Print shops that make sportswear, flags and soft signs buy this machine through dealers. They print polyester on wide rolls. The cloth stretches and shrinks in the heat press, so the printed outlines are never quite where the artwork says. Hand cutting is too slow. They need a camera-guided laser cutting machine that finds each outline on the cloth and cuts along it.

Cloth comes off a roll behind the machine and finished pieces are taken away at the front. Neighbouring pieces often differ, so two different outlines must be cut at once. The operator wants to watch the cloth and reach it from the front. The machine stands in a closed-off room where everyone wears laser goggles. The air carries lint and smoke, and the optics are cleaned daily by someone who can't realign them. Chiller, fan, air pump and computer stand outside the machine.

| Need | Target or limit |
|---|---|
| Cutting field | 1800 x 1000 mm |
| Cutting-head speed | at least 700 mm/s across, 350 mm/s along the cloth |
| Cut line to printed line | within 1 mm |
| Next metre of cloth in place | within 8 s |
| Cloth lying on the bed | 25 kg |
| Size, width x depth x height | at most 2600 x 2500 x 2900 mm |
| Way in | door 2600 wide, 2300 high |
| Mass | at most 1100 kg |
| Supply | 230 V single phase, 16 A |
| Hoses to connect | exhaust 150 mm; air 6 mm; water 8 x 12 mm |
| Cleaning the optics | without realigning them |
| Opening a cover over the laser source or its ray | stops all motion and all laser output |
| Hands at the cloth inlet | kept from moving parts, ISO 13857 |
| Price to the print shop | at most EUR 30,000 |
| Volume | 150 a year |

The designer's answer:

**What the brief comes down to**

Two heads must move independently over 1.8 m² of cloth, under a camera that sees all of it. The heads carry only optics, so acceleration sets the drive forces. I plan for 10 m/s² across and 5 m/s² along. The bed takes 250 N of cloth plus suction. At 150 machines a year, press tools for the sheet work wouldn't pay, but an extrusion die does.

**Decisions**

1. **Two beams, one head each.** Two heads on one beam would share their position along the cloth, so they couldn't follow different outlines. I put two identical beams on the same pair of rails, the rear one turned half round so that the heads face each other. Heads stay 100 mm apart, so each covers 900 of the 1000 mm. Inductive switches trip 25 mm before the beams' buffers meet.

2. **Tubes stand still, mirrors move.** A glass tube on each beam would add 4 kg plus water and a 28 kV lead to about 14 kg of moving mass. Metal-cased laser sources are sturdier but cost too much for this price. So two 100 W glass tubes, 1450 mm long, lie across the rear. Three mirrors take each ray to its lens, one ray along each side. The longest path is about 3.8 m, over which I expect the ray to grow from 8 to 14 mm. The 30 mm mirrors leave 19 mm clear at 45 degrees and the lens barrel has a 17 mm bore.

3. **Optics keep off the covers.** Tubes and first mirrors stand on 50 mm square tubes welded across the rail tubes, and pass through openings in the hood's floor. A hand leaning on the hood doesn't push them. Each mirror has a clip with its own screws, so it comes out while its three adjusters stay put.

4. **One picture from an arch.** A small camera on a head would have to scan the field before every cut. A reflex camera at 18 mm focal length, with a sensor about 22 mm wide, needs 1800 x 18 / 22 = 1470 mm of height. Its lens sits 1630 mm above the bed and sees about 2.0 m, or 0.4 mm per pixel. Its bracket is welded across two tubes that span the roof beams, so thin sheet doesn't carry it. The arch bolts on, because the whole machine is taller than the door.

5. **A mesh conveyor as the bed.** A fixed table would stop work at every load, and a closed belt would block suction. Stainless mesh runs over 12 steel strips on four 30 mm square tubes. With 250 N shared by four tubes, 63 N spread over 1870 mm bends each by 0.7 mm, taking its ends as hinged. Scrap falls into a hopper that also feeds two exhaust ducts.

6. **Conveyor pull.** Cloth and upper mesh weigh about 320 N. Suction of 200 Pa over the 1.41 x 1.82 m between the baffles adds 510 N. At a friction of 0.3 that takes 250 N. A NEMA 34 stepper through a 10:1 worm gearbox is rated at 24 N m on the roller: 24 / 0.049 = 490 N.

7. **A light, stiff beam.** A 70 x 50 x 3 steel tube would weigh 10.9 kg. The aluminium extrusion weighs 5.5 kg and puts metal where screws go: 6 mm on top, 5 below, 3 at the sides. Its own weight and the rail's sag it 0.3 mm over 1970 mm. A 1 kg head adds 0.06 mm.

8. **Steppers with a 3:1 belt stage.** Servos would strain the price. A stepper straight on a 24-tooth pulley moves 72 mm a turn, or 0.36 mm a full step. The 3:1 stage makes that 0.12 mm.
   - Across: head, rotor and pulleys act like 4 kg, so 10 m/s² takes 40 N. The drive is rated at 100 N at 800 mm/s.
   - Along: beam, head, rotor and pulleys act like about 17 kg, so 5 m/s² takes 85 N, plus some 20 N of drag. The drive is rated at 235 N at 400 mm/s.

9. **Keeping each beam square.** One belt at each side pulls the beam, both driven by a cross shaft. With the motor at one end, 2 m of 12 mm shaft would wind up and let the far side lag 0.2 mm at rated force. With the motor in the middle, both sides lag 0.1 mm together. Clamp couplings let the beam be set square.

10. **Frames that forgive welding.** Waist, bed frame and hood bolt together with M6 screws in 12 mm holes, which allow 3 mm each way. The rail tubes are drilled after the bed frame is welded, and the rails lie on laminated shims that peel by 0.05 mm.

11. **Stopping.** Emergency stop, power switch, lid switch, both upper side-door switches and the scrap hatch's switch form one chain to a safety relay. The hatch needs its switch because the ray passes through the mesh into the hopper: with screws alone it could be opened while a laser fires. The relay feeds two contactors in series and starts only when both have dropped out, so one welded contact can't keep the drives live. After any break the machine waits for the start button. A second condition, water flow, enables each tube. Cloth enters by a 20 mm slot over an apron, with the rear roller about 200 mm inside. The front rollers draw in on the bed's side, where hands reach for the cloth, so a fixed 2 mm sheet covers their nip. It leaves slots of 6 to 7 mm over the mesh and behind the pressing roller; slots of up to 8 mm need 20 mm of distance, and the nip lies about 30 mm inside. The control card is set never to run the feed backward.

**Making**

- Cabinet, waist, bed frame: sawn S235 tube, laser-cut plate and bent sheet, welded, powder coated.
- Hood, doors, arch: mainly DC01 sheet of 1.5 to 3 mm, laser-cut and bent; louvres on a turret press.
- Beams: extruded 6063, sawn, drilled in a jig.
- Reducer plates, brackets, forks, mirror blocks: milled 6061.
- Spindles, journals, head tubes, barrels, nozzles: turned.
- Bought: rails, belts, pulleys, motors, gearbox, bearings, laser tubes, lenses, mirrors, camera, mesh, drag chains, electrics.

**Leads and hoses**

- A drag chain at one side takes motor lead, switch leads and air to each beam. Air goes on inside the beam and through a smaller chain to the head.
- The 28 kV leads leave their bay by a grommet of their own.
- Camera and lamp leads rise in the right column.

**Assembly and service**

1. Stand the cabinet on its feet; hang its doors; fit the electrical plates.
2. Bolt on waist and bed frame; shim the rails; fit the lengthwise drives.
3. Fit rollers, nip guard and gearbox; close and tension the mesh.
4. Set the beams on their blocks; fit belts and chains; square the beams.
5. Fit the optics' feet, lower the hood over them, then put in mirrors and tubes from above.
6. Hang side doors and lid; on site, bolt on columns and roof, then hang the column doors.
7. Align the mirrors and calibrate the camera.

Tubes come out through the lid. Scrap is raked out behind the front door.

**Check against the brief**

| Target | Verdict |
|---|---|
| Field | Met by the two heads together; the first and last 100 mm are reached by one head only |
| Two outlines at once | Met |
| Head speed | Designed for 800 and 400 mm/s; motor torque at speed to be tested |
| Cut to print within 1 mm | To be tested |
| Next metre | Met on rated speed: 195 degrees/s at 49 mm radius is 167 mm/s, 6 s |
| 25 kg of cloth | Met on strength: about 30 MPa in each tube with suction, mesh and strips, against a yield of 235. Sag is 0.7 mm from the cloth; 200 Pa of suction adds 1.4 mm; the cut that far out of focus is to be tested |
| Size | Met: about 2310 x 2240 x 2620 mm over latches, meters and ducts |
| Way in | Met without the arch, about 1170 mm high |
| Mass | Estimated at 850 kg, perhaps 950; to be weighed |
| Supply | Not shown: 2 x 650 + 2 x 350 + 156 + 72 = 2230 W is 9.7 A only without losses and at a power factor of 1. The supplies' real input currents have to be added up; inrush to be tested |
| Hoses | Exhaust and air met: 150 mm ducts, 6 mm hose. Water missed: the flow switches are made for 10 mm hose and must be changed for ones that take 8 x 12 mm |
| Cleaning the optics | Designed for it: mirrors have separate clips, and the lens comes off with the nozzle while the barrel stays locked; repeatability to be tested |
| Covers | Met in function: the lid, the upper side doors and the scrap hatch under the bed are switched; one stuck switch still defeats it |
| Cloth inlet | Not shown: a 20 mm slot needs 120 mm of distance, but a wider one 850 mm. The slot must be drawn narrower by its tolerance |
| Price | Not costed: parts, work and the dealer's share have to be added up; glass tubes, steppers, hand focus and laser-cut sheet work serve it |
| Lint and smoke | Open: the electrical bays' louvres need filters, and the bays' heat must then be worked out |
| Watching and reaching the cloth | Met as drawn: the front is open over a bed 715 mm high |
| 150 a year | Not shown: hours per machine have to be estimated |

Besides what the table leaves open, these points must be put right before release:

- The field is open, so safety from stray laser light rests on the room and goggles, and hands can reach the moving beams and the outer side of the front rollers. Only a setting keeps the feed from running backward, which would make those rollers draw in on that side. On the bed's side the mesh can still carry a fingertip under the nip guard's sloping lip and pinch it, as the gap there narrows from 15 to 7 mm. Clear covers must close the field's open sides; their shape and hinges have to be worked out. The front one opens for the operator, with a switch in the stop chain and a lock that holds until beams and heads have coasted to rest, a time still to be measured.
- The switches of the stop chain form one channel, so one stuck switch or shorted lead can defeat it; its safety level must be assessed. It needs a second channel to the safety relay, with a second opening contact at the stop button and a second switch at each cover. Their places and leads have to be worked out.
- The axes have no encoders, so a lost step shows only at the next homing. Motors with encoders must replace the plain steppers, with drivers that stop on an error.
- The arch stands on the hood while the beams stand on the bed frame, so a push on the hood can shift the picture. Marks on the bed frame, in the camera's view, must let each picture be corrected.
- The water-flow switches share a bay with the high-voltage supplies. They and their hoses must move to a compartment of their own, where a leak can't reach the supplies; the hoses' new way up has to be worked out.

None of these changes is in the model yet: it still has the open field, the stop chain with one channel, the water-flow switches in the high-voltage bay, axes without encoders and no marks for the camera.

design.py (build123d, millimetres) builds the pieces and their assembly, and ends with product, the parts list, where each made piece names the folder of its shop programs. Its other words: bodies: what moves as one, the first standing still; joins: how the copies of a body hold; joints: a tree, each at 0 in the pose drawn; stops: copies that meet at the end of a range; couples: gears, screws, belts and cables; springs: their two ends; cables: drawn only; order: each copy with the way it comes from, and how far; show: about six seconds of the product at work; slings: cloth or cord fast to two bodies; carries: the load of its use; yearly: how many are made in a year; spec: the ratings, loads, sizes and flows of such a product; drives: what moves each axis; tools: tool points with their payload. Part 1 of 6:

FILE: design.py
"""Camera-guided CO2 laser cutter: 1800 x 1000 field, two beams with a head each, mesh conveyor, camera arch."""
import math

from build123d import *


WIDTH, DEPTH, HEIGHT = 2300, 2220, 2620  # y = 0 is the pods' front
SIDE = WIDTH / 2
THIN, SHEET, THICK = 1.5, 2, 3  # sheet gauges, bent at an inner radius of one thickness
TRAY_R, HOOD_R = 2.5, 3  # inner radii on doors and panels, and on the hood's long bends
WALL, LEG_WALL, SHOE_WALL, RAIL_WALL = 3, 5, 8, 6  # of the frame tubes; those that are tapped are as thick as their screws
CLEAR = {3: 3.4, 4: 4.5, 5: 5.5, 6: 6.6, 8: 9, 10: 11}  # clearance holes
PITCH = {3: 0.5, 4: 0.7, 5: 0.8, 6: 1, 8: 1.25, 10: 1.5, 16: 2}  # coarse threads
LEAD_IN, COUNTERSINK = 0.5, 9  # ISO 10642 M4
RIVET_NUT, RIVET_SINK, RIVET_NECK = {5: (7, 11), 6: (9, 12)}, 1.5, 5.5  # countersunk, for thin tube walls: hole and length
CLINCH = {4: (5.4, 7.9, 2), 6: (8.7, 11, 4)}  # nuts for sheet: hole, body, height
STUD_D, STUD_L = 5, 12  # clinch studs for earth tags and stays, pressed into the bare sheet; only their flush heads are coated over
TAG_T, TOOTHED_T = 1, 0.6  # an earth tag and the toothed washer under it
WIDE_HOLE, WIDE_WASHER = 12, (24, 2)  # where one weldment is bolted to another, an M6 screw finds its nut within 3
WASHERS = {4: (9, 4.3, 0.8), 5: (10, 5.3, 1), 6: (12, 6.4, 1.6)}  # ISO 7089: outside, bore, thickness

# Cabinet
CAB_X, CAB_FRONT, CAB_REAR, CAB_TOP = 1095, 220, 2190, 515
CAB_MID = (CAB_FRONT + CAB_REAR) / 2
BAR = 30  # square tube of the rails
LEG_W = 60
FOOT_H, FOOT_PLATE_T = 10, 20  # levelling foot, screwed right in
SILL_Z = 45
MULLION_X = 635
LEG_X = CAB_X - LEG_W / 2
BAY_Z, BAY_H = SILL_Z + BAR, CAB_TOP - SILL_Z - 2 * BAR  # the openings between the rails
BAY_L = CAB_REAR - CAB_FRONT - 2 * BAR
INFILL_W, FRONT_W = CAB_X - LEG_W - MULLION_X - BAR / 2, 2 * MULLION_X - BAR
INFILL_X = MULLION_X + (BAR + INFILL_W) / 2
INFILL_SET, PANEL_RIM = 4, 20
WAIST_BOLTS = (-800, 0, 800)  # from the cabinet's middle
GLAND_HOLE, GLANDS, GLAND_Z = 20.5, (-105, -35, 35, 105), 150
DUCT_D, DUCT_X, DUCT_Z, DUCT_BOLTS, DUCT_END = 150, 150, 340, 176, 2230
BAY_W, BAY_X = CAB_X - MULLION_X - 1.5 * BAR, (CAB_X + MULLION_X - BAR / 2) / 2  # floor and roof of an electrical bay
RISER_X, LEAD_WAYS, ANODE_WAY, HOSE_WAYS = 1035, {-1: (320, 570), 1: (320, 380, 750, 1600, 2110)}, 1990, (2050, 2110)  # grommets in the bays' roofs, outboard of the mesh and the units

# Waist and hopper
WAIST_H, WAIST_W = 80, 80
WAIST_TOP = CAB_TOP + WAIST_H
CROSS = 35  # square tube, two high
CROSS_YS = (CAB_FRONT + CROSS / 2, 1757.5, CAB_REAR - CROSS / 2)
CROSS_TOP = CAB_TOP + THICK + 2 * CROSS
SHOE_W = 160
SHOE_X = SIDE - WAIST_W - SHOE_W
ANGLE_X, ANGLE_Y, ANGLE_L, ANGLE_BOLT_X, ANGLE_BOLTS = 960, 105, 180, 936, (-45, 0, 45)
HOOD_BOLT_X, HOOD_BOLTS = 1123, (330, 850, 1400, 2080)
SOCKETS_Y, SOCKET_WINDOW, SOCKET_PITCH = 612, (150, 46), 54
SOCKET_FRAME, SOCKET_RECESS, SOCKET_DEEP = (186, 70), (142, 38), 24
SOCKET_SCREWS = [(-86, 0), (86, 0), (-45, -29), (45, -29), (-45, 29), (45, 29)]
HOPPER = [(-930, CROSS_TOP), (-600, 527), (-200, 180), (200, 180), (600, 527), (930, CROSS_TOP)]
SCRAP_HOLE, SCRAP_Z, SCRAP_LAP, SCRAP_SCREWS = (400, 240), 315, (24, 12), (424, 120)
SCRAP_SWITCH, SCRAP_EAR = (264, 205), (82, 36, 245)  # its plunger's x and z; length, height and middle of the ears in front of it
HOPPER_FRONT, HOPPER_REAR = CROSS_YS[0] + CROSS / 2, CROSS_YS[1] - CROSS / 2

# Doors: x along the opening, y up from its sill, z inward
DOOR_T, GAP_V, GAP_H = 20, 4, 2
PIVOT_Y, PIVOT_Z, PIVOT_HOLE = 14, 10, 6.2
DOOR_OPEN, FRONT_OPEN, LOUVRED_OPEN = 90, 109, 101  # the upper doors hang in their stays, the cabinet's lie on the floor
STAY_D, STAY_W, STAY_DROP, STAY_EYE = 2.5, 40, 14, 3
SIDE_STAYS, COLUMN_STAYS = [(-700, 250), (700, 250)], [(-350, 600), (390, 600)]  # their studs on the doors
LATCH_L, LATCH_W, LATCH_OFF, LATCH_DROP, LOCK_DROP = 100, 28, 35, 68, 36
BARREL_D, PEG_D = 19, 8
KEEPER_H, KEEPER_Z = 24, DOOR_T + 0.2
LUG_T, LUG = 6, 24
FRONT_H, FRONT_LATCHES = BAY_H - 2 * BAR, (-420, 420)
LOWER_LATCHES = (-540, 540)
LOUVRE, LOUVRE_PITCH, LOUVRE_COUNT, LOUVRE_Y = (75, 11, 5), (162, 21), (9, 5), 150
UPPER_FRONT, UPPER_REAR, UPPER_Z, UPPER_H, UPPER_KNEE, UPPER_SLOPE = 45, 2180, 632, 370, 198, 136
UPPER_W, UPPER_LATCHES = UPPER_REAR - UPPER_FRONT, (-535, 770)

# Hood: pods, decks and tube housing
POD_W, KNEE_Z, DECK_Z, SLOPE_Y = 180, 845, 1095, 190
POD_X = SIDE - POD_W
LIP, POD_LIP, RETURN = 45, 35, 39
HOUSING_Y, HOUSING_Z, HOUSING_SLOPE, HOUSING_CHAMFER = 1600, 1150, 40, (90, 75)
DECK_LINE = [(0, WAIST_TOP), (0, KNEE_Z), (SLOPE_Y, DECK_Z), (HOUSING_Y, DECK_Z)]
HOUSING_LINE = [(HOUSING_Y, DECK_Z), (HOUSING_Y + HOUSING_SLOPE, HOUSING_Z), (DEPTH - HOUSING_CHAMFER[0], HOUSING_Z), (DEPTH, HOUSING_Z - HOUSING_CHAMFER[1])]
DECK_TUBE_Y, DECK_TUBES, DECK_TAB = 215, (-62, 62), 25  # from the pod's middle; the deck's end is turned down and welded to the housing
TUBE_BAY_Y, TUBE_BAY_Z, TUBE_BAY_X, RAY_WINDOW = 1800, 845, 1105, (960, 865, 970)
FEED_WINDOW, FEED_SLOT = (940, 705, 736), 20  # half width, bottom, top; the apron leaves a slot that stops a hand (ISO 13857)
APRON_Y, APRON_LAP, APRON_SCREWS = 2000, 24, (-880, -440, 0, 440, 880)
LID_L, LID_W, LID_H, LID_LAP, LID_OPEN = 1830, 315, 10, 15, 186
LID_SWITCH, DOOR_SWITCH = (820, 2070), (1640, 25)  # the lid's: x and y; a side door's: y, and how far under the header
SWITCH_L, SWITCH_W, SWITCH_T, SWITCH_SCREWS, PLUNGER = 52, 18, 12, (-45, -23), 8  # from the plunger's root; a shut lid or door has pressed it in by 4
LID_EARTH, TUBE_BAY_EARTH = (700, 70), (-700, TUBE_BAY_Y, 1030)
HINGES, HINGE_L, HINGE_T, HINGE_OFF, HINGE_SCREWS = (-800, 0, 800), 50, 3, 5, (-15, 15)
HINGE_REACH = 20  # from the pin to the screws
BUTTON_HOLE = 22.3  # IEC 60947-5-1
PANEL_SIZE, PANEL_CUT, PANEL_S, PANEL_SCREWS = (156, 116), (128, 90), 224, (142, 102)  # s runs up the pod's slope
STOP_S, SWITCH_S, KNOB_S, PAIR = 132, 80, 34, (-48, 48)
METER_SIZE, METER_Z, METER_HOLE, METER_SCREWS = (64, 56), 787, 49, [(-26, -19), (26, -19)]

# Arch: both columns lean inward. Sizes on a column run from the middle of its foot, up its slant.
LEAN = 3.5
SHEAR = math.tan(math.radians(LEAN))
COLUMN_Y, COLUMN_L, ROOF_Z, ROOF_KNEE, ROOF_TOP_X = 330, 1130, 2345, 170, 965
COLUMN_H, ROOF_H, COLUMN_MID, COLUMN_X = ROOF_Z - DECK_Z, HEIGHT - ROOF_Z, COLUMN_Y + COLUMN_L / 2, SIDE - POD_W / 2
COLUMN_SLANT, COLUMN_TILT = round(COLUMN_H / math.cos(math.radians(LEAN)), 1), round(COLUMN_H * SHEAR, 1)
COLUMN_BOLTS, COLUMN_WAY, LEAD_HOLE, LEAD_Y = (-300, 300), (84, 1000), 40, -420
HATCH_Z, HATCH_W, HATCH_H, HATCH_LOCKS = 100, 860, 942, (-290, 290)  # the column's door
VENT_ROWS, VENT_COUNT, VENT_PITCH, VENT = (158, 367, 576, 785), 31, 21.5, (34, 5)
LIGHT_SWITCH, COLUMN_SCREWS = (27, 32), [(y, z) for y in (-520, -445) for z in (173, 281)]
WINDOW, WINDOW_Z, WINDOW_SPAN, WINDOW_SCREWS = (796, 624), 628, 920, (-264, -88, 88, 264)  # span: between the two rows of screws
SKYLIGHT, SKYLIGHT_X, SKYLIGHT_SPAN, SKYLIGHT_SCREWS = (340, 760), 620, 850, (-135, 0, 135)
DIFFUSER_T, DIFFUSER_LAP = 3, 10
ROOF_BEAM_Y, ROOF_BEAM_H, LEAD_PLATE_T, BAY_WAY = 490, 60, 4, 90
CAMERA_SLOT = (300, 130)
CAMERA_BASE, CAMERA_SOCKET, CAMERA_BACK = 42, 100, 123  # the camera's base from its lens axis; its tripod socket and its back over the lens
CAMERA_TUBE_X, CAMERA_BRACKET_T, CAMERA_LIP, CAMERA_FOOT = 170, 4, 18, 60

# Bed frame and conveyor
BED_Z, MESH_WIRE, MESH_W, MESH_CHAINS, MESH_WIRES = 715, 1.5, 1820, 22, 440
ROLLER_D, ROLLER_TUBE, ROLLER_L, ROLLER_Y, ROLLER_SPAN = 95, 80, 1836, 65, 1900
ROLLER_Z = BED_Z - 2 * MESH_WIRE - ROLLER_D / 2
PRESS_D, PRESS_TUBE, PRESS_LIFT, PRESS_PLUG = 55, 40, 80, 30
PRESS_Z = BED_Z + PRESS_D / 2 + 0.5  # a cloth's thickness over the mesh
BRACKET_X, BRACKET_W, BRACKET_LIP, BRACKET_TOP, BRACKET_FOOT, GUIDE_Y, GUIDE_Z = 925, 130, 30, 870, 6, 34, 10
BRACKET_BOLTS, BRACKET_SET = [(972, 48), (972, 95)], 4  # in slots: the brackets are set to the pressing roller's length
NIP_EDGE, NIP_ZS, NIP_LIP, NIP_HALF, NIP_EAR, NIP_SCREWS = 98, (720, 750), (160, 730), 919, (931, 955, 775), [(943, 737), (943, 765)]  # the guard behind the pressing roller; its ears lie on the brackets
PRESS_BLOCK, PRESS_BLOCK_TOP, PRESS_X = (20, 88, 51), 32, BRACKET_X + THICK + 0.3
LIFT_AT = 14.5  # the knob screw passes behind the block's bearing
UNIT_BOLTS, UNIT_BASE, UNIT_HUB, UNIT_RING = 90, 12, 60, (2.3, 33.3)  # UCFL204
HUB_L, HUB_FLANGE, FLANGE_UNDER = 40, 3, 1  # a roller's hub stops on the tube's squared end, its flange a little under the tube's size for the weld
JOURNAL_D, JOURNAL_COLLAR, JOURNAL_OUT, SEAT_D = 25, (27, 12), 50, 20  # from the hub's face
GEARBOX_X, GEARBOX_W, WORM_RISE, GEARBOX_FLANGE, GEARBOX_BORE, GEARBOX_BOLTS, FEED_RATIO = 1055, 71, 40, 70, 18, 53, 10  # NMRV 040
WHEEL_SEAT, KEY, KEY_DEPTH, END_THREAD = 48, (6, 32), 3.5, 19  # the gearbox comes off its seat inside the pod
ARM_T, ARM_EYE, BUSH_D, BUSH_LIP = 4, (120, -40), 16, (22, 3)  # the torque arm's eye, from the roller's axis
GEARBOX_FEET = [(990, ROLLER_Y + ARM_EYE[0] + y) for y in (-13, 13)]
Y_TUBE, Y_TUBE_X, Y_TUBE_TOP, Y_TUBE_FRONT, Y_TUBE_REAR = (40, 60), 985, 788, 115, 2045
SHIM_L, SHIM_T = 100, 2  # each Y rail is levelled on laminated shims, one to two screws, on the tube's bare top
POST, POST_FOOT, POST_BOLTS = 40, 6, (-43, 43)
BED_SIDE, BED_SIDE_TOP, BED_SIDE_YS = (30, 60), 705, (135, 1880)
BED_X = Y_TUBE_X - POST / 2 - BED_SIDE[0]
BED_BARS, STRIP, STRIP_YS, STRIP_EVERY = (310, 770, 1230, 1690), (6, 25), (120, 1900), 2  # a strip under every other chain
TAKE_UP_T, TAKE_UP_SLOT, JACK_T = 6, 30, 10
BAFFLE_ZS, BAFFLE_LIP, SKIRT_ZS = (622, 708), 70, (590, 655)  # they close the suction box between the mesh's runs
MESH_GUIDE_Y, MESH_GUIDE_T, MESH_GUIDE_SCREWS, WASHER_T = 1812, 12, (-18, 18), 1.2

# Belts and pulleys: HTD 3M, 15 wide
BELT_PITCH, BELT_W, BELT_BACK, BELT_LAND, TOOTH_H = 3, 15, 0.8, 0.38, 1.1
SMALL, LARGE, STAGE_TEETH, STAGE_C = 24, 72, 110, 90.09  # STAGE_C follows from the belt's length
PULLEY_HUB, PULLEY_L, FLANGE_T, PULLEY_FACE = 8, 27, 1.2, 16.6
BELT_PLANE = PULLEY_HUB + FLANGE_T + PULLEY_FACE / 2  # from the hub's end
PITCH_R = SMALL * BELT_PITCH / (2 * math.pi)
CLAMP_L, CLAMP_W, CLAMP_SCREWS, CLAMP_T = 36, 30, (-11.5, 11.5), 7
SHAFT_D, BEARING_D, BEARING_W, BEARING_RING, BEARING_SHOULDER = 12, 28, 8, 17, 6  # 6001-2RS C3
SEAT_BORE, SEAT_SHAFT = BEARING_D - 0.02, SHAFT_D + 0.01  # N7 and m5
FLAT_R, FLAT_L = SHAFT_D / 2 - 0.5, 12  # flats for the set screws
REDUCER_TOP, REDUCER_SCREWS, SPACER_L, SPACER_THREAD, MOTOR_PAD = 19, (-24, 24), 30, 12, 60
REDUCER_T, BEARING_GAP = {"X": 30, "Y": 20}, {"X": 12, "Y": 0}  # the X spindle's pulleys both overhang, so its bearings stand apart
INNER_SPACER_D, INNER_SPACER_BORE, INNER_SPACER_END, INNER_SPACER_FLOAT = 16, 12.2, 2, 0.4  # its ends meet the inner rings only; its middle floats in the outer spacer
MOTOR_SLOT, MOTOR_SLOT_AT = 4, 1  # the motor slides 1 in and 3 out to tension its belt
NEMA23, NEMA34 = dict(side=56.4, bolts=47.14, hole=5.1, pilot=38.1, cap=5, rear=14, d=8, out=21), dict(side=86, bolts=69.6, hole=6.5, pilot=73, cap=9, rear=20, d=14, out=37)
FORK_NOSE, FORK_SLOT, FORK_BACK, FORK_W, FORK_GAP, FORK_H, PIN_D = 10, 17, 32, 28, 20, 20, 5
FORK_SCREWS = (-7, 7)  # two screws tension a belt, track it and keep its fork from rolling
PIN_SEAT = PIN_D - 0.02

# Gantry. Rails: size 15, M4 at 60; blocks 26 x 26 M4, 28 high
RAIL_PITCH, RAIL_H, RAIL_SINK, BLOCK_H, BLOCK_HOLES = 60, 15, 5.3, 28, 26
FIELD_X, FIELD_FRONT, FIELD_REAR, HEAD_GAP = 900, 400, 1400, 100
OVERTRAVEL, BLOCK_L = 5, 61.4  # from the field's edge to the stop pin
STOP_PIN_D, STOP_PIN_H = 20, {"X": 32, "Y": 40}  # they meet the carriage and the end plates, never a block
Y_RAIL_MID, Y_RAIL_L, Y_RAIL_HOLES, X_RAIL_L, X_RAIL_HOLES = 900, 1310, 22, 1884, 32
END_Z, END_T, END_X, BLOCK_Y = Y_TUBE_TOP + SHIM_T + BLOCK_H, 8, (950, 1105), -54  # in the beam's frame the head lies at +y, the motor at -x
END_SCREWS, NOSE_X, NOSE_Y, BUFFER_D = [(x, y) for x in (972, 1000) for y in (-12, 22)], 1092, 80, 15  # the noses' buffers meet 18 before the heads would
GUARD_SCREWS, GUARD_EYE, GUARD_GAP, GUARD_TRIP = (42, 54), 70, 2, 215  # the other beam's vane covers the switch's eye at this spacing, 25 before the buffers meet
BEAM_W, BEAM_H, BEAM_X, BEAM_WALLS = 70, 50, 1014, (3, 5, 6)  # walls: side, bottom, top
BEAM_Z = END_Z + END_T
BEAM_TOP = BEAM_Z + BEAM_H
RAIL_Y, HEAD_Y, CARRIAGE_T, CARRIAGE_L = 10, 60, 6, 80
CARRIAGE_Z = BEAM_TOP + BLOCK_H
CARRIAGE_TOP = CARRIAGE_Z + CARRIAGE_T
X_BELT_Z = CARRIAGE_TOP + BELT_BACK + PITCH_R
X_DRIVE, X_SPAN, X_MOTOR_DIP, X_REDUCER_Y = -980, 1947, 25, -31
Y_BELT_Z = BEAM_Z + CLAMP_T + BELT_LAND - PITCH_R
Y_IDLER, Y_ANCHOR_T, BEARER, PAD_T, Y_REDUCER_X, Y_REDUCER_SCREWS, Y_REDUCER_EAR = 161, 6, 40, 10, -10, (-37, 37), 12
BEARER_TOP = Y_TUBE_TOP - PAD_T  # the tapped pads on the shaft bearers lie level with the rail tubes
COUPLING_X, COUPLING_L, HALF_SHAFT, BRACKET_T, STEADY_X, BRACKET_IN = 47, 30, (48, 1078), 16, 930, 35  # a shaft bracket stands so far inside its belt
SHELF_T, SHELF_X, SHELF_SCREWS, SHELF_TAB, SHELF_TAB_W = 6, 967, [(976, -22), (995, -22), (982, 26)], 1010, 36
# Each beam: where it stands, which way it is turned, its head's place on it, its Y shaft and its Y belts
BEAMS = {1: dict(y=770, turn=1, head=-14, shaft=1739, belt=1060), 2: dict(y=1460, turn=-1, head=-341, shaft=1640, belt=1030)}
SENSOR, SENSOR_SCREWS, HOME_GAP = (18, 36), (-5.5, 5.5), 1  # SN04: it reaches 1.6 on aluminium
END_TAIL = BLOCK_Y - 45  # a home switch lies under the edge of its plate when the head is at the field's edge
X_HOME, Y_HOMES = (-FIELD_X - CARRIAGE_L / 2, CARRIAGE_Z - HOME_GAP), {-1: FIELD_FRONT - HEAD_Y + END_TAIL, 1: FIELD_REAR + HEAD_Y - END_TAIL}
X_CHAIN, X_CHAIN_Y, X_CHAIN_RUN, X_CHAIN_AT = (18, 15, 35), -26, 925, 8  # width, height, outer radius; straight length; both ends lie a little to the right, so that the front loop and the rear hose clear their drives
Y_CHAIN, Y_CHAIN_RUN = (28, 20, 90), 510
CHAIN_LINK, CHAIN_EAR, CHAIN_SCREWS, SADDLE_T, SADDLE_SCREWS = 18, 26, (7, 19), 7, (-8, 8)
X_HANGER_SCREWS, Y_HANGER_SCREWS, HOSE_X, HOSE_HOLE, HOSE_WAY, HOSE_OUT = [(-30, -4), (30, -4)], (-17, 17), -32, 90, 12, 24

# Optics. The ray leaves its tube 8 wide and has grown to 14 at the far corner of the field.
MIRROR_BLOCK, RAY_BORE, MIRROR_FACE, MIRROR_BOLT, HEAD_SCREWS = 24, 20, 4, 16, (-18, 18)  # half size; its face lies ahead of the mirror
RAY_Z, RAY_X = CARRIAGE_TOP + MIRROR_BLOCK, 1050
MIRROR_D, MIRROR_T, HOLDER_D, HOLDER_LIP, LIP_LAP, LIP_LAND, CLIP_T = 30, 3, 52, 2, 1, 0.3, 0.8  # the coned lip leaves 19 clear at 45 degrees
ADJUST_R, ADJUST_PITCH, PULL_R = 21, 0.35, 20
MIRROR_SPRING = dict(wire=0.7, outer=5.4, active_coils=6, free_length=15, fitted_length=10)  # 20 N each
HEAD_TUBE_D, HEAD_FLANGE, HEAD_COLLAR, HEAD_TUBE_L, LOCK_Z = 28, (46, 4), (32, 14), 94, 7
BARREL_OD, BARREL_ID, BARREL_L, BARREL_THREAD, FOCUS = 22, 17, 110, 8, (-5, 20)
RELIEF, GROOVE_W, POST_THREAD = (0.7, 2), 5, 17  # the thread relief's depth and width
LENS_D, LENS_T, FOCAL = 20, 2, 50.8
LENS_Z = BED_Z + FOCAL
NOZZLE_D, NOZZLE_TIP, NOZZLE_CONE, AIR_Z, RING_T = 30, 43, 24, -12, 1.2  # from the lens's seat
NOZZLE_FLOOR, NOZZLE_BORES = LENS_T - 0.5, [(BARREL_ID, -24), (8, -38), (4, -NOZZLE_TIP)]  # each drill and where its full diameter ends: they clear all that the barrel passes
BARREL_Z, HOLDER_BACK = LENS_Z + LENS_T + RING_T, MIRROR_T + RING_T  # lens and mirrors are held by 1.5 O-rings, squeezed by a fifth
LASER_D, LASER_L, LASER_X, LASER_YS, SADDLE_X, STRAP_SCREWS = 80, 1450, 205, {1: 1890, 2: 2025}, 400, (-47, 47)
OPTICS_BAR, OPTICS_X = 50, 1070  # two bearers across the rail tubes carry the tubes and the first mirrors
OPTICS_Z = Y_TUBE_TOP + OPTICS_BAR
SADDLE_W, SADDLE_FOOT, SADDLE_FEET, SADDLE_LOCKS, SADDLE_LOCK_Z, SADDLE_SET = 30, (72, 44, 6), (-28, 28), (-12, 12), -66, (6, 10)  # a tube is set sideways and in height
SOCKET_D, SOCKET_H, SOCKET_FLANGE, SOCKET_BOLTS, SOCKET_HOLE, SOCKET_LOCKS = 32, 50, (63, 6), (-23.5, 23.5), 7.5, (32, 44)
MIRROR_POST_D, TALL_POST_L, HOOD_GAP = 20, 52, 6  # a first mirror's post slides 8 up or down; the hood touches none of this

PLATE_X, PLATE_L, PLATE_SCREWS = MULLION_X - BAR / 2, BAY_L - 4, (-820, 0, 820)
CROSSING_Y, CROSSING_ZS = 2110, (120, 180, 240)  # grommets for the leads from one bay to the other
UNITS = {  # length, width and height of each case; its two ears lie along its length
    "Control card": (180, 120, 36), "Axis driver": (100, 34, 75), "Feed driver": (135, 52, 97), "Logic supply": (159, 97, 30),
    "Motor supply": (215, 115, 30), "Mains filter": (85, 50, 40), "Laser supply": (260, 165, 95), "Flow switch": (70, 36, 36)}
EAR = 8
RIGHT_UNITS = [("Control card", -720, 380, 0), ("Control card", -720, 190, 0), *[("Axis driver", x, 370, 90) for x in (-520, -450, -380, -310)], ("Feed driver", -220, 370, 90),
               ("Logic supply", 0, 190, 0), ("Motor supply", 20, 380, 0), ("Motor supply", 310, 380, 0), ("Mains filter", 560, 190, 0)]
LEFT_UNITS = [("Laser supply", -100, 300, 0), ("Laser supply", -450, 300, 0), ("Flow switch", -760, 350, 90), ("Flow switch", -830, 350, 90)]
DIN_AT, DIN_L, DIN_H, DIN_SCREWS = (640, 370), 360, 7.5, (-140, 140)  # EN 60715, 35 x 7.5
DIN_UNITS = {"Breaker": (-110, 36, 82, 70), "Small breaker": (-78, 18, 82, 70), "Contactor": (-35, 45, 77, 86), "Terminal row": (55, 96, 48, 42),
             "Second contactor": (130, 45, 77, 86), "Safety relay": (166, 22.5, 99, 114)}  # place, width, height, depth
EARTH_AT, EARTH_Y, EARTH_UP = (800, 220), 1760, 50  # earth studs: on the plates, along the sides, over a sill
BAY_EARTH, WAIST_EARTH, ROOF_EARTHS = (140, 0), (-40, EARTH_Y + 100), {"floor": (980, -240), "top": (900, -420)}
BOARD_PLUGS = {**{name: (x, 36) for name, x in (("supply", -64), ("stop", -51), ("power", -38), ("lid", -25), ("left door", -12), ("right door", 12), ("start", 25), ("chain", 38), ("held", 51), ("hatch", 64))},
               **{f"{name} {n}": (middle + x, -36) for n, middle in ((1, -38), (2, 38)) for name, x in (("flow", -20), ("laser", 0), ("card", 20))}}
BOARD, BOARD_AT, BOARD_HOLES, BOARD_SPACER = (160, 90, 1.6), (-400, 180), [(x, y) for x in (-75, 0, 75) for y in (-40, 40)], 10

UP, DOWN, RIGHT, LEFT, REAR, FRONT = (0, 0, 1), (0, 0, -1), (1, 0, 0), (-1, 0, 0), (0, 1, 0), (0, -1, 0)
BASE = (Align.CENTER, Align.CENTER, Align.MIN)
BOTH = (-1, 1)
CUT = Mode.SUBTRACT


# ---------------------------------------------------------------- features
def at(point, z=UP, x=None):
    """A place: its origin, and where its z and x axes point."""
    z = Vector(z)
    return Plane(origin=point, z_dir=z, x_dir=x or (REAR if abs(z.X) > 0.9 else RIGHT)).location


def upright(point, z):
    """A place whose y axis points up."""
    return at(point, z, Vector(UP).cross(Vector(z)))


def grid(dx, dy, x=0, y=0):
    return [(x + i * dx / 2, y + j * dy / 2) for i in BOTH for j in BOTH]


def row(pitch, count, middle=0):
    return [middle + (k - (count - 1) / 2) * pitch for k in range(count)]


def polar(radius, angles):
    return [(radius * math.cos(math.radians(a)), radius * math.sin(math.radians(a))) for a in angles]


def block(xs, ys, zs, mode=Mode.ADD):
    with Locations((min(xs), min(ys), min(zs))):
        Box(abs(xs[1] - xs[0]), abs(ys[1] - ys[0]), abs(zs[1] - zs[0]), align=Align.MIN, mode=mode)


def bosses(d, points, along, length, mode=Mode.ADD):
    with Locations(*[at(p, along) for p in points]):
        Cylinder(d / 2, length, align=BASE, mode=mode)


def holes(d, points, along, depth):
    bosses(d, points, along, depth, CUT)


def rivet_holes(d, points, along):
    """For countersunk rivet nuts in a tube's wall."""
    r = RIVET_NUT[d][0] / 2
    holes(2 * r, points, along, WALL)
    with Locations(*[at(p, along) for p in points]):
        Cone(r + RIVET_SINK, r, RIVET_SINK, align=BASE, mode=CUT)


def slots(d, travel, points, plane, depth, rotation=0):
    """Holes that let a screw be set by that much."""
    with BuildSketch(plane) as ways:
        with Locations(*points):
            SlotCenterToCenter(travel, d, rotation=rotation)
    extrude(ways.sketch, amount=depth, mode=CUT)


def circles(d, points):
    with Locations(*points):
        Circle(d / 2, mode=CUT)


def turned(profile):
    """Revolves an outline of (radius, z) about z."""
    with BuildSketch(Plane.XZ) as half:
        Polygon(*profile, align=None)
    revolve(half.sketch.faces(), Axis.Z)


def tube(xs, ys, zs, wall=WALL):
    """A rectangular tube that fills the box and runs along its longest side."""
    size = [abs(b - a) for a, b in (xs, ys, zs)]
    k = size.index(max(size))
    middle = [(a + b) / 2 for a, b in (xs, ys, zs)]
    with BuildSketch(Plane(origin=middle, z_dir=(RIGHT, REAR, UP)[k], x_dir=(REAR, UP, RIGHT)[k])) as section:
        RectangleRounded(size[k - 2], size[k - 1], wall)
        Rectangle(size[k - 2] - 2 * wall, size[k - 1] - 2 * wall, mode=CUT)
    extrude(section.sketch, amount=size[k] / 2, both=True)


def span(size, middle=0):
    return middle - size / 2, middle + size / 2


def shifted(points, by, closed=False):
    """A polyline moved to its left."""
    points = [Vector(p) for p in points]
    lefts = [Vector(UP).cross(b - a).normalized() for a, b in zip(points, points[1:] + points[:closed])]
    pairs = zip(lefts[-1:] + lefts[:-1], lefts) if closed else zip(lefts[:1] + lefts, lefts + lefts[-1:])
    return [tuple(p + (m + n) * (by / (1 + m.dot(n))))[:2] for p, (m, n) in zip(points, pairs)]


def folded(points, t, plane, length, r=None):
    """A strip bent along the points, with its metal on their left, drawn out from the plane."""
    far, r = shifted(points, t), r or t
    with BuildSketch(plane) as section:
        Polygon(*points, *far[::-1], align=None)
        for a, b, c, d in zip(points, points[1:], points[2:], far[1:]):
            left = (Vector(b) - Vector(a)).cross(Vector(c) - Vector(b)).Z > 0
            fillet(section.vertices().sort_by_distance((*b, 0))[0], r + t if left else r)
            fillet(section.vertices().sort_by_distance((*d, 0))[0], r if left else r + t)
    extrude(section.sketch, amount=length, dir=plane.z_dir)


def flange(a, b, height, t, relief=0, r=None):
    """A flange bent up from the edge a-b of a flat that lies on z = 0, to the left of that edge."""
    a, b, r = Vector(a), Vector(b), r or t
    way = (b - a).normalized()
    with BuildSketch(Plane(origin=b - way * relief, x_dir=way.cross(Vector(UP)), z_dir=-way)) as section:
        with Locations((0, r + t)):
            Circle(r + t)
            Circle(r, mode=CUT)
        Rectangle(r + t, r + t, align=Align.MIN, mode=Mode.INTERSECT)
        with Locations((r, r + t)):
            Rectangle(t, height - r - t, align=Align.MIN)
    extrude(section.sketch, amount=(b - a).length - 2 * relief, dir=-way)


def tray(outline, height, t):
    """A panel on z = 0 with a flange along every edge of its outline, which runs anticlockwise."""
    flat = shifted(outline, TRAY_R + t, closed=True)
    with BuildSketch() as face:
        Polygon(*flat, align=None)
    extrude(face.sketch, amount=t)
    for a, b in zip(flat, flat[1:] + flat[:1]):
        flange(a, b, height, t, 0.5, TRAY_R)


def quad(width, y0, y1):
    return [(s * width / 2, y) for s, y in ((-1, y0), (1, y0), (1, y1), (-1, y1))]


def mirrored(part, about=Plane.YZ):
    with BuildPart() as other_hand:
        mirror(part, about=about)
    return other_hand.part


# ---------------------------------------------------------------- cabinet
def make_leg():
    with BuildPart() as leg:
        tube(span(LEG_W), span(BAR), (FOOT_H + FOOT_PLATE_T, CAB_TOP), LEG_WALL)
        holes(5, [(s * (LEG_W / 2 - PIVOT_Z), BAR / 2, BAY_Z + PIVOT_Y) for s in BOTH], FRONT, LEG_WALL)  # door pivot, either hand
    return leg.part


def make_foot_plate():
    with BuildPart() as plate:
        with BuildSketch():
            RectangleRounded(LEG_W, BAR, LEG_WALL)
            Circle(16 / 2, mode=CUT)
        extrude(amount=FOOT_PLATE_T)
    return plate.part


def make_long_rail():
    with BuildPart() as rail:
        tube(span(2 * (CAB_X - LEG_W)), span(BAR), (0, BAR))
    return rail.part


def make_side_sill():
    with BuildPart() as sill:
        tube(span(BAR), span(BAY_L), (0, BAR))
    return sill.part


def make_top_rail():
    with BuildPart() as rail:
        add(make_side_sill())
        rivet_holes(6, [(0, y, BAR) for y in WAIST_BOLTS], DOWN)
    return rail.part


def make_plate_rail():
    with BuildPart() as rail:
        add(make_side_sill())
        rivet_holes(5, [(-BAR / 2, y, BAR / 2) for y in PLATE_SCREWS], RIGHT)
    return rail.part


def make_mullion():
    with BuildPart() as mullion:
        tube(span(BAR), span(BAR), (0, BAY_H), LEG_WALL)
        holes(5, [(-BAR / 2, PIVOT_Z - BAR / 2, BAR + PIVOT_Y)], RIGHT, BAR)  # door pivot
    return mullion.part


def make_door_bar():
    with BuildPart() as bar:
        tube(span(FRONT_W), span(BAR), (0, BAR))
    return bar.part


def make_infill():
    with BuildPart() as panel:
        tray(quad(INFILL_W, 0, BAY_H), PANEL_RIM, THIN)
    return panel.part


def make_service_panel():
    with BuildPart() as panel:
        add(make_infill())
        holes(GLAND_HOLE, [(x, GLAND_Z - BAY_Z) for x in GLANDS], UP, THIN)
    return panel.part


DUCT_SCREWS = polar(DUCT_BOLTS / 2, (90, 210, 330))


def make_exhaust_panel():
    with BuildPart() as panel:
        tray(quad(FRONT_W, 0, BAY_H), PANEL_RIM, SHEET)
        for s in BOTH:
            holes(DUCT_D + 2, [(s * DUCT_X, DUCT_Z - BAY_Z)], UP, SHEET)
            holes(CLINCH[4][0], [(s * DUCT_X + x, DUCT_Z - BAY_Z + y) for x, y in DUCT_SCREWS], UP, SHEET)
    return panel.part


def make_bay_floor():
    with BuildPart() as floor:
        tray(quad(BAY_W, *span(BAY_L)), PANEL_RIM, THIN)
        holes(STUD_D, [BAY_EARTH], UP, THIN)
    return floor.part


def roof_ways(s):
    return [(s * (RISER_X - BAY_X), y - CAB_MID) for y in LEAD_WAYS[s] + ((ANODE_WAY, *HOSE_WAYS) if s < 0 else ())]


def bay_roof(s):
    """Shuts an electrical bay off from hands, lint and drips; its rim stands up."""
    with BuildPart() as roof:
        add(make_bay_floor())
        holes(LEAD_HOLE, roof_ways(s), UP, THIN)
    return roof.part


def make_left_bay_roof():
    return bay_roof(-1)


def make_right_bay_roof():
    return bay_roof(1)


def unit_screws(name, x, y, turn):
    return [(x + dx, y + dy) for dx, dy in polar(UNITS[name][0] / 2 + EAR, (turn, turn + 180))]


def crossing_ways(s):
    return [(s * (CROSSING_Y - CAB_MID), z) for z in CROSSING_ZS]


def electrical_plate(s, units, more=()):
    with BuildPart() as plate:
        with BuildSketch():
            Polygon(*quad(PLATE_L, SILL_Z, CAB_TOP), align=None)
            fillet(vertices(), 10)
            circles(CLEAR[5], [(x, z) for x in PLATE_SCREWS for z in (SILL_Z + BAR / 2, CAB_TOP - BAR / 2)])
            circles(3, [p for unit in units for p in unit_screws(*unit)])
            circles(CLEAR[STUD_D], [EARTH_AT])
            circles(LEAD_HOLE, crossing_ways(s))
            for d, points in more:
                circles(d, points)
        extrude(amount=-THICK)
    return plate.part


def make_control_plate():
    din = [(DIN_AT[0] + x, DIN_AT[1]) for x in DIN_SCREWS]
    return electrical_plate(1, RIGHT_UNITS, [(CLINCH[4][0], din), (3, [(BOARD_AT[0] + x, BOARD_AT[1] + y) for x, y in BOARD_HOLES])])


def make_supply_plate():
    return electrical_plate(-1, LEFT_UNITS)


def make_interlock_board():
    with BuildPart() as board:
        with BuildSketch():
            Rectangle(*BOARD[:2])
            circles(3.2, BOARD_HOLES)
        extrude(amount=BOARD[2])
    return board.part


# ---------------------------------------------------------------- waist and hopper
def beam_range(n):
    """The least and the greatest y of a beam's middle while it cuts."""
    heads = (FIELD_FRONT, FIELD_REAR - HEAD_GAP) if n == 1 else (FIELD_FRONT + HEAD_GAP, FIELD_REAR)
    return [y - BEAMS[n]["turn"] * HEAD_Y for y in heads]


def y_chain_anchor(n):
    return sum(beam_range(n)) / 2 + BEAMS[n]["turn"] * BLOCK_Y


def waist_channel(n):
    """The right-hand channel; x = 0 is its outer face."""
    with BuildPart() as channel:
        folded([(-WAIST_W, 0), (0, 0), (0, WAIST_H), (-WAIST_W, WAIST_H)], THICK, Plane.XZ.offset(SHEET - DEPTH), DEPTH - SHEET - THICK)
        holes(WIDE_HOLE, [(CAB_X - BAR / 2 - SIDE, CAB_MID + y, 0) for y in WAIST_BOLTS], UP, THICK)
        holes(CLINCH[6][0], [(HOOD_BOLT_X - SIDE, y, WAIST_H) for y in HOOD_BOLTS], DOWN, THICK)
        holes(CLINCH[4][0], [(NOSE_X - SIDE, y_chain_anchor(n) - y, WAIST_H) for y in CHAIN_SCREWS], DOWN, THICK)
    return channel.part


def make_right_waist():
    with BuildPart() as channel:
        add(waist_channel(2))
        with BuildSketch(Plane(at((0, SOCKETS_Y, WAIST_H / 2), RIGHT))):
            RectangleRounded(*SOCKET_WINDOW, 3)
        extrude(amount=-THICK, mode=CUT)
        holes(3, [(0, SOCKETS_Y + y, WAIST_H / 2 + z) for y, z in SOCKET_SCREWS], LEFT, THICK)
        holes(STUD_D, [WAIST_EARTH], UP, THICK)
    return channel.part


def make_left_waist():
    return mirrored(waist_channel(1))


def make_socket_plate():
    length, width = (size + 2 * THIN for size in SOCKET_RECESS)
    with BuildPart() as plate:
        tray(quad(length, *span(width)), SOCKET_DEEP, THIN)
        holes(BUTTON_HOLE, [(s * SOCKET_PITCH / 2, 0, 0) for s in BOTH], UP, THIN)
    return plate.part


def make_socket_frame():
    with BuildPart() as frame:
        with BuildSketch():
            RectangleRounded(*SOCKET_FRAME, 2)
            RectangleRounded(*SOCKET_RECESS, 2, mode=CUT)
            circles(CLEAR[3], SOCKET_SCREWS)
        extrude(amount=THIN)
    return frame.part


def make_cross_tube():
    with BuildPart() as cross:
        tube(span(WIDTH - 5 * THICK), span(CROSS), (0, CROSS))
    return cross.part


def make_bed_bearer():
    with BuildPart() as bearer:
        add(make_cross_tube())
        rivet_holes(6, [(s * Y_TUBE_X + x, 0, CROSS) for s in BOTH for x in POST_BOLTS], DOWN)
    return bearer.part


def make_right_shoe():
    with BuildPart() as shoe:
        tube((0, SHOE_W), (THICK, CAB_FRONT), (0, WAIST_H), SHOE_WALL)
        holes(6, [(x - SHOE_X, y, WAIST_H) for x, y in BRACKET_BOLTS], DOWN, SHOE_WALL)
        holes(8, [(ANGLE_BOLT_X - SHOE_X, ANGLE_Y + y, 0) for y in ANGLE_BOLTS], UP, SHOE_WALL)
    return shoe.part


def make_left_shoe():
    with BuildPart() as shoe:
        mirror(make_right_shoe(), about=Plane.YZ)
        holes(6, [(SHOE_X - x, y, WAIST_H) for x, y in GEARBOX_FEET], DOWN, SHOE_WALL)
    return shoe.part


def make_shoe_cap():
    with BuildPart() as cap:
        with BuildSketch():
            RectangleRounded(SHOE_W + WAIST_W, WAIST_H, 2)
        extrude(amount=THICK)
    return cap.part


def make_pod_angle():
    with BuildPart() as angle:
        folded([(0, -35), (0, 0), (-40, 0)], THICK, Plane.XZ.offset(-ANGLE_L / 2), ANGLE_L)
        holes(CLEAR[8], [(ANGLE_BOLT_X - ANGLE_X, y, 0) for y in ANGLE_BOLTS], DOWN, THICK)
    return angle.part


def make_hopper():
    with BuildPart() as hopper:
        folded(HOPPER, THIN, Plane.XZ, HOPPER_REAR - HOPPER_FRONT - 2 * THIN)
    return hopper.part


def hopper_end():
    """The hopper's outline with a land for the weld."""
    outline = shifted(HOPPER, -5)
    return [*outline, (outline[-1][0], CROSS_TOP + 3), (outline[0][0], CROSS_TOP + 3)]


def make_hopper_front():
    with BuildPart() as end:
        with BuildSketch():
            Polygon(*hopper_end(), align=None)
            with Locations((-SCRAP_EAR[2], SCRAP_SWITCH[1])):  # the hatch's switch stands behind this ear; x runs to the left
                RectangleRounded(*SCRAP_EAR[:2], 6)
            circles(8, [(-SCRAP_SWITCH[0], SCRAP_SWITCH[1])])
            with Locations((0, SCRAP_Z)):
                RectangleRounded(*SCRAP_HOLE, 20, mode=CUT)
                circles(CLINCH[4][0], grid(*SCRAP_SCREWS))
        extrude(amount=THIN)
    return end.part


def make_scrap_hatch():  # scrap is raked out here, behind the front door
    with BuildPart() as hatch:
        with BuildSketch():
            RectangleRounded(*[size + 2 * lap for size, lap in zip(SCRAP_HOLE, SCRAP_LAP)], 20)
            with Locations((SCRAP_EAR[2], SCRAP_SWITCH[1] - SCRAP_Z)):  # presses the switch
                RectangleRounded(*SCRAP_EAR[:2], 6)
            circles(CLEAR[4], grid(*SCRAP_SCREWS))
        extrude(amount=THIN)
    return hatch.part


SCRAP_SWITCH_AT = at((SCRAP_SWITCH[0] - SWITCH_T / 2 - THICK, HOPPER_FRONT + PLUNGER, SCRAP_SWITCH[1]), RIGHT, UP)


def make_hatch_switch_plate():
    """It is welded behind the hopper front's ear: y runs forward from the plunger's root, x is up from the plunger"""
    with BuildPart() as plate:
        with BuildSketch():
            Polygon(*quad(22, -SWITCH_L - 2, PLUNGER - THIN), align=None)
            fillet(vertices().group_by(Axis.Y)[0], 2)
            circles(3, [(0, y) for y in SWITCH_SCREWS])
        extrude(amount=THICK)
    return plate.part


def make_hopper_rear():
    with BuildPart() as end:
        with BuildSketch():
            Polygon(*hopper_end(), align=None)
            circles(DUCT_D + 1, [(s * DUCT_X, DUCT_Z) for s in BOTH])
        extrude(amount=THIN)
    return end.part


def make_duct():  # takes a 150 exhaust hose
    with BuildPart() as duct:
        with BuildSketch():
            Circle(DUCT_D / 2)
            Circle(DUCT_D / 2 - THIN, mode=CUT)
        extrude(amount=DUCT_END - HOPPER_REAR + 10)
    return duct.part


def make_duct_flange():
    with BuildPart() as ring:
        with BuildSketch():
            Circle(DUCT_BOLTS / 2 + 10)
            Circle(DUCT_D / 2 + 0.1, mode=CUT)
            circles(CLEAR[4], DUCT_SCREWS)
        extrude(amount=THICK)
    return ring.part


# ---------------------------------------------------------------- doors
def latch_holes(height, middles):
    for x in middles:
        holes(BARREL_D + 0.3, [(x + math.copysign(LATCH_OFF, x), height - LATCH_DROP)], UP, THIN)
        holes(PEG_D + 0.3, [(x - math.copysign(LATCH_OFF, x), height - LATCH_DROP)], UP, THIN)


def pivot_holes(width, z):
    holes(PIVOT_HOLE, [(-width / 2, PIVOT_Y, z)], RIGHT, width)


def plain_door(width, height, latches, studs=(), pivot_z=PIVOT_Z):
    outline = quad(width - 2 * GAP_H, GAP_V, height - GAP_V)
    with BuildPart() as door:
        tray(outline, DOOR_T, THIN)
        pivot_holes(width, pivot_z)
        latch_holes(height, latches)
        for stud in studs:
            holes(STUD_D, [stud], UP, THIN)
    return door.part


DOOR_EARTH, SIDE_DOOR_EARTH = (0, EARTH_UP), (EARTH_Y - (UPPER_FRONT + UPPER_REAR) / 2, EARTH_UP)


def make_front_door():
    return plain_door(FRONT_W, FRONT_H, FRONT_LATCHES)


def louvre_hood():
    length, width, rise = LOUVRE
    with BuildPart() as hood:
        with BuildSketch(Plane.YZ):
            Polygon((-width / 2, -rise), (width / 2, 0), (-width / 2, 0), align=None)
        extrude(amount=length / 2, both=True)
        with BuildSketch(Plane.XZ):
            Polygon((rise - length / 2, -rise), (length / 2 - rise, -rise), (length / 2, 0), (-length / 2, 0), align=None)
        extrude(amount=width, both=True, mode=Mode.INTERSECT)
    return hood.part


def make_louvred_door():
    hood = louvre_hood()
    with BuildPart() as door:
        add(plain_door(BAY_L, BAY_H, LOWER_LATCHES, [DOOR_EARTH]))
        for z, mode in ((0, Mode.ADD), (THIN, CUT)):
            with Locations((0, LOUVRE_Y, z)):
                with GridLocations(*LOUVRE_PITCH, *LOUVRE_COUNT):
                    add(hood, mode=mode)
    return door.part


def upper_outline(side=0, end=0):
    x = UPPER_W / 2 - side
    return [(-x, end), (x, end), (x, UPPER_H - end), (UPPER_SLOPE - x, UPPER_H - end), (-x, UPPER_KNEE - end)]


def make_left_side_door():
    outline = upper_outline(GAP_H, GAP_V)
    with BuildPart() as door:
        tray(outline, DOOR_T, THIN)
        pivot_holes(UPPER_W, PIVOT_Z)
        latch_holes(UPPER_H, UPPER_LATCHES)
        holes(STUD_D, [SIDE_DOOR_EARTH, *SIDE_STAYS], UP, THIN)
    return door.part


def make_right_side_door():
    return mirrored(make_left_side_door())


HATCH_PIVOT = PIVOT_Z - SHEET + THIN  # its lugs stand on a thinner wall


def make_column_door():
    with BuildPart() as door:
        add(plain_door(HATCH_W, HATCH_H, [], [DOOR_EARTH, *COLUMN_STAYS], HATCH_PIVOT))
        holes(BARREL_D + 0.3, [(x, HATCH_H - LOCK_DROP) for x in HATCH_LOCKS], UP, THIN)
        with BuildSketch():
            with Locations(*[(x, y) for y in VENT_ROWS for x in row(VENT_PITCH, VENT_COUNT)]):
                SlotOverall(*VENT, rotation=90)
        extrude(amount=THIN, mode=CUT)
    return door.part


def make_keeper():
    """The door shuts on its front, the latch's tongue turns up behind it. y = 0 is the opening's top"""
    with BuildPart() as keeper:
        folded([(0, 4), (0, KEEPER_Z + SHEET), (-KEEPER_H, KEEPER_Z + SHEET)], SHEET, Plane.YZ.offset(-20), 40)
    return keeper.part


def make_stay_bracket():
    with BuildPart() as bracket:
        add(make_keeper())
        holes(STUD_D, [(0, -STAY_DROP, KEEPER_Z)], UP, SHEET)
    return bracket.part


def make_pivot_lug():
    with BuildPart() as lug:
        with BuildSketch():
            Rectangle(LUG, LUG - 2)
            fillet(vertices().group_by(Axis.Y)[-1], 3)
            circles(5, [(0, PIVOT_Z - SHEET - (LUG - 2) / 2)])
        extrude(amount=LUG_T)
    return lug.part


def make_door_switch_plate():
    """It is welded on a side door's header and reaches down behind it: y runs outward from the plunger's root, x is up from the plunger"""
    root, header = THIN + PLUNGER, DOOR_SWITCH[1] + SHEET
    front, edge, back, low = root - 8, root - BAR - 1, -SWITCH_L - 2, -SWITCH_W / 2 - 2
    with BuildPart() as plate:
        with BuildSketch():
            Polygon((low, back), (-low, back), (header + 14, edge - 8), (header + 14, front), (header, front), (header, edge), (-low + 6, edge), (-low, edge + 6), (low, edge + 6), align=None)
            fillet(vertices().group_by(Axis.X)[0] + vertices().group_by(Axis.X)[-1], 2)
            circles(3, [(0, y) for y in SWITCH_SCREWS])
        extrude(amount=THICK)
    return plate.part


# ---------------------------------------------------------------- hood
def opening(outline, top, t, r, origin):
    """Cuts a door's opening and bends its header in; top is the index of the header's first corner."""
    corners = [(origin[0] + x, origin[1] + y) for x, y in outline]
    (xa, y), (xb, _) = corners[top], corners[top + 1]
    with BuildSketch() as window:
        Polygon(*corners, align=None)
        Polygon((xb + 10, y), (xa - 10, y), (xa - 10, y + r + t), (xb + 10, y + r + t), align=None)
    extrude(window.sketch, amount=t, mode=CUT)
    flange((xb + 10, y + r + t), (xa - 10, y + r + t), BAR, t, t, r)


UPPER_AT = ((UPPER_FRONT + UPPER_REAR) / 2, UPPER_Z)


def make_left_side_wall():
    """x along the depth, y up, z inward."""
    foot = WAIST_TOP + HOOD_R + SHEET
    with BuildPart() as wall:
        with BuildSketch():
            Polygon((0, foot), (DEPTH, foot), *HOUSING_LINE[::-1], *DECK_LINE[2:0:-1], align=None)
        extrude(amount=SHEET)
        flange((0, foot), (DEPTH, foot), RETURN, SHEET, THICK, HOOD_R)
        holes(WIDE_HOLE, [(y, WAIST_TOP, SIDE - HOOD_BOLT_X) for y in HOOD_BOLTS], REAR, SHEET)
        holes(STUD_D, [(EARTH_Y, WAIST_TOP, SIDE - HOOD_BOLT_X)], REAR, SHEET)
        opening(upper_outline(), 2, SHEET, HOOD_R, UPPER_AT)
    return wall.part


def make_right_side_wall():
    return mirrored(make_left_side_wall())


SLOPE = at((0, 0, KNEE_Z), (0, KNEE_Z - DECK_Z, SLOPE_Y))  # on the pod's sloping face: y up the slope, z out of it
POD_FACE = at((0, 0, METER_Z), FRONT)

def make_left_deck():
    """Pod front, slope and deck in one strip; x = 0 is its middle."""
    with BuildPart() as deck:
        folded([(HOUSING_Y, DECK_Z - DECK_TAB), *DECK_LINE[::-1]], SHEET, Plane.YZ.offset(SHEET - POD_W / 2), POD_W - 2 * SHEET)
        holes(CLEAR[6], [(x, COLUMN_MID + y, DECK_Z) for x in DECK_TUBES for y in COLUMN_BOLTS], DOWN, SHEET)
        holes(LEAD_HOLE, [(0, COLUMN_MID + LEAD_Y, DECK_Z)], DOWN, SHEET)
    return deck.part


def make_right_deck():
    with BuildPart() as deck:
        add(make_left_deck())
        with BuildSketch(Plane(SLOPE)):
            with Locations((0, PANEL_S)):
                RectangleRounded(*PANEL_CUT, 3)
            for d, points in ((CLEAR[3], grid(*PANEL_SCREWS, 0, PANEL_S)), (BUTTON_HOLE, [(0, STOP_S), *[(x, SWITCH_S) for x in PAIR]]), (10.3, [(x, KNOB_S) for x in PAIR])):
                with Locations(*points):
                    Circle(d / 2)
        extrude(amount=-SHEET, mode=CUT)
        holes(METER_HOLE, [(x, 0, METER_Z) for x in PAIR], REAR, SHEET)
        holes(CLEAR[3], [(x + u, 0, METER_Z + v) for x in PAIR for u, v in METER_SCREWS], REAR, SHEET)
    return deck.part


def make_deck_lip():
    inner = shifted(DECK_LINE, -POD_LIP)
    with BuildPart() as lip:
        with BuildSketch():
            Polygon(*inner[:2], (SLOPE_Y + 12, DECK_Z - LIP), (HOUSING_Y, DECK_Z - LIP), *DECK_LINE[::-1], align=None)
        extrude(amount=SHEET)
    return lip.part


def make_deck_tube():  # carries the column
    with BuildPart() as bearer:
        tube(span(BAR), (DECK_TUBE_Y, HOUSING_Y - 2 * SHEET), (-BAR, 0))
        rivet_holes(6, [(0, COLUMN_MID + y, 0) for y in COLUMN_BOLTS], DOWN)
    return bearer.part


def hinge_screws(side):
    return [(x + dx, TUBE_BAY_Y - HINGE_OFF + side * HINGE_REACH) for x in HINGES for dx in HINGE_SCREWS]


APRON_SCREW_Z = FEED_WINDOW[1] - APRON_LAP / 2


def make_tube_housing():
    half, bottom, top = FEED_WINDOW
    with BuildPart() as housing:
        folded([(DEPTH, CAB_TOP), *HOUSING_LINE[::-1], (HOUSING_Y, DECK_Z - LIP)], SHEET, Plane.YZ.offset(SHEET - SIDE), WIDTH - 2 * SHEET, HOOD_R)
        with BuildSketch(Plane.XY.offset(HOUSING_Z)):
            with Locations((0, TUBE_BAY_Y + (LID_W - LID_LAP) / 2)):
                RectangleRounded(LID_L - 2 * LID_LAP, LID_W - 3 * LID_LAP, 10)
        extrude(amount=-SHEET, mode=CUT)
        with BuildSketch(Plane.XZ.offset(-DEPTH)):  # the cloth comes in here
            with Locations((0, (bottom + top) / 2)):
                RectangleRounded(2 * half, top - bottom, 10)
        extrude(amount=SHEET, mode=CUT)
        holes(CLINCH[4][0], [(x, y, HOUSING_Z) for x, y in hinge_screws(-1)], DOWN, SHEET)
        holes(CLINCH[4][0], [(x, DEPTH, APRON_SCREW_Z) for x in APRON_SCREWS], FRONT, SHEET)
    return housing.part


def make_feed_apron():
    """Carries the cloth from the slot to the mesh, and covers the rear roller's nip"""
    half, bottom, top = FEED_WINDOW
    under = top - FEED_SLOT - SHEET
    with BuildPart() as apron:
        folded([(APRON_Y, under), (DEPTH, under), (DEPTH, bottom - APRON_LAP)], SHEET, Plane.YZ.offset(10 - half), 2 * (half - 10), HOOD_R)
        holes(CLEAR[4], [(x, DEPTH, APRON_SCREW_Z) for x in APRON_SCREWS], REAR, SHEET)
    return apron.part


def laser_saddles(n):
    return [(BEAMS[n]["turn"] * LASER_X + s * SADDLE_X, LASER_YS[n]) for s in BOTH]


def first_mirror_post(n):
    return BEAMS[n]["turn"] * (RAY_X - MIRROR_BOLT), LASER_YS[n] - MIRROR_BOLT


BAY_WAYS = [(s * RISER_X, 2110) for s in BOTH]  # hoses and leads come up through these


def make_tube_bay():
    """A cover only: the saddles and the mirror posts stand on the bed frame and come up through its floor."""
    x, bottom, top = RAY_WINDOW
    with BuildPart() as bay:
        folded([(TUBE_BAY_Y, HOUSING_Z - SHEET), (TUBE_BAY_Y, TUBE_BAY_Z), (DEPTH - SHEET, TUBE_BAY_Z)], SHEET, Plane.YZ.offset(-TUBE_BAY_X), 2 * TUBE_BAY_X, HOOD_R)
        for s in BOTH:
            block((s * x, s * TUBE_BAY_X), (TUBE_BAY_Y, TUBE_BAY_Y + SHEET), (bottom, top), CUT)
        with BuildSketch(Plane.XY.offset(TUBE_BAY_Z)):
            with Locations(*[p for n in BEAMS for p in laser_saddles(n)]):
                RectangleRounded(SADDLE_FOOT[0] + 2 * HOOD_GAP, SADDLE_FOOT[1] + 2 * HOOD_GAP, HOOD_GAP)
        extrude(amount=SHEET, mode=CUT)
        holes(SOCKET_FLANGE[0] + 2 * HOOD_GAP, [(*first_mirror_post(n), TUBE_BAY_Z) for n in BEAMS], UP, SHEET)
        holes(BAY_WAY, [(*p, TUBE_BAY_Z) for p in BAY_WAYS], UP, SHEET)
        holes(STUD_D, [TUBE_BAY_EARTH], REAR, SHEET)
    return bay.part


def make_lid():
    """Its top lies on z = 0, its hinged edge on y = 0; it is fitted turned over about y."""
    with BuildPart() as lid:
        tray(quad(LID_L, 0, LID_W), LID_H, SHEET)
        holes(CLINCH[4][0], [(x, y - TUBE_BAY_Y) for x, y in hinge_screws(1)], UP, SHEET)
        holes(STUD_D, [LID_EARTH], UP, SHEET)
    return lid.part


LID_SWITCH_Z = HOUSING_Z + LID_H - SHEET - PLUNGER


def make_switch_plate():
    """Its flange is spot-welded under the housing's top, behind the opening: x to the rear from the lid's switch, y up"""
    top, bottom = HOUSING_Z - SHEET - LID_SWITCH_Z - 2 * THICK, -SWITCH_L - 1
    with BuildPart() as plate:
        with BuildSketch():
            Polygon((-10, bottom), (10, bottom), (50, top - 20), (50, top), (-10, top), align=None)
            fillet(vertices().filter_by(lambda v: v.X < 20), 2)
            circles(3, [(0, y) for y in SWITCH_SCREWS])
        extrude(amount=THICK)
        flange((50, top), (18, top), 40, THICK)
    return plate.part


# ---------------------------------------------------------------- arch
FLANGE_RISE = round(POD_W * SHEAR, 1)  # the flanges' ends are cut to lie level


def make_left_column_wall():
    """Outer wall, front and rear: x along the depth, y up the slant, z inward."""
    x, foot = COLUMN_L / 2, 0.2
    with BuildPart() as wall:
        folded([(-x, POD_W), (-x, 0), (x, 0), (x, POD_W)], THIN, Plane.XZ.offset(-2 * COLUMN_SLANT), 2 * COLUMN_SLANT)
        with BuildSketch(Plane.YZ):
            Polygon((foot, 0), (COLUMN_SLANT, 0), (COLUMN_SLANT, 2 * THIN), (COLUMN_SLANT + FLANGE_RISE - foot, POD_W), (FLANGE_RISE, POD_W), (foot, 2 * THIN), align=None)
        extrude(amount=COLUMN_L, both=True, mode=Mode.INTERSECT)
        opening(quad(HATCH_W, 0, HATCH_H), 2, THIN, THIN, (0, HATCH_Z))
        holes(STUD_D, [DOOR_EARTH], UP, THIN)
    return wall.part


LIGHT_SEAT = at((COLUMN_L / 2, LIGHT_SWITCH[1], LIGHT_SWITCH[0]), RIGHT)  # on the right wall, whose x runs to the front
LEAD_SCREWS = [(-y, z) for y, z in COLUMN_SCREWS]


def make_right_column_wall():
    with BuildPart() as wall:
        add(make_left_column_wall())
        holes(BUTTON_HOLE, [LIGHT_SEAT.position], LEFT, THIN)
        holes(CLEAR[4], LEAD_SCREWS, UP, THIN)
    return wall.part


def window_screws():
    return [(s * WINDOW_SPAN / 2, y) for y in WINDOW_SCREWS for s in BOTH]
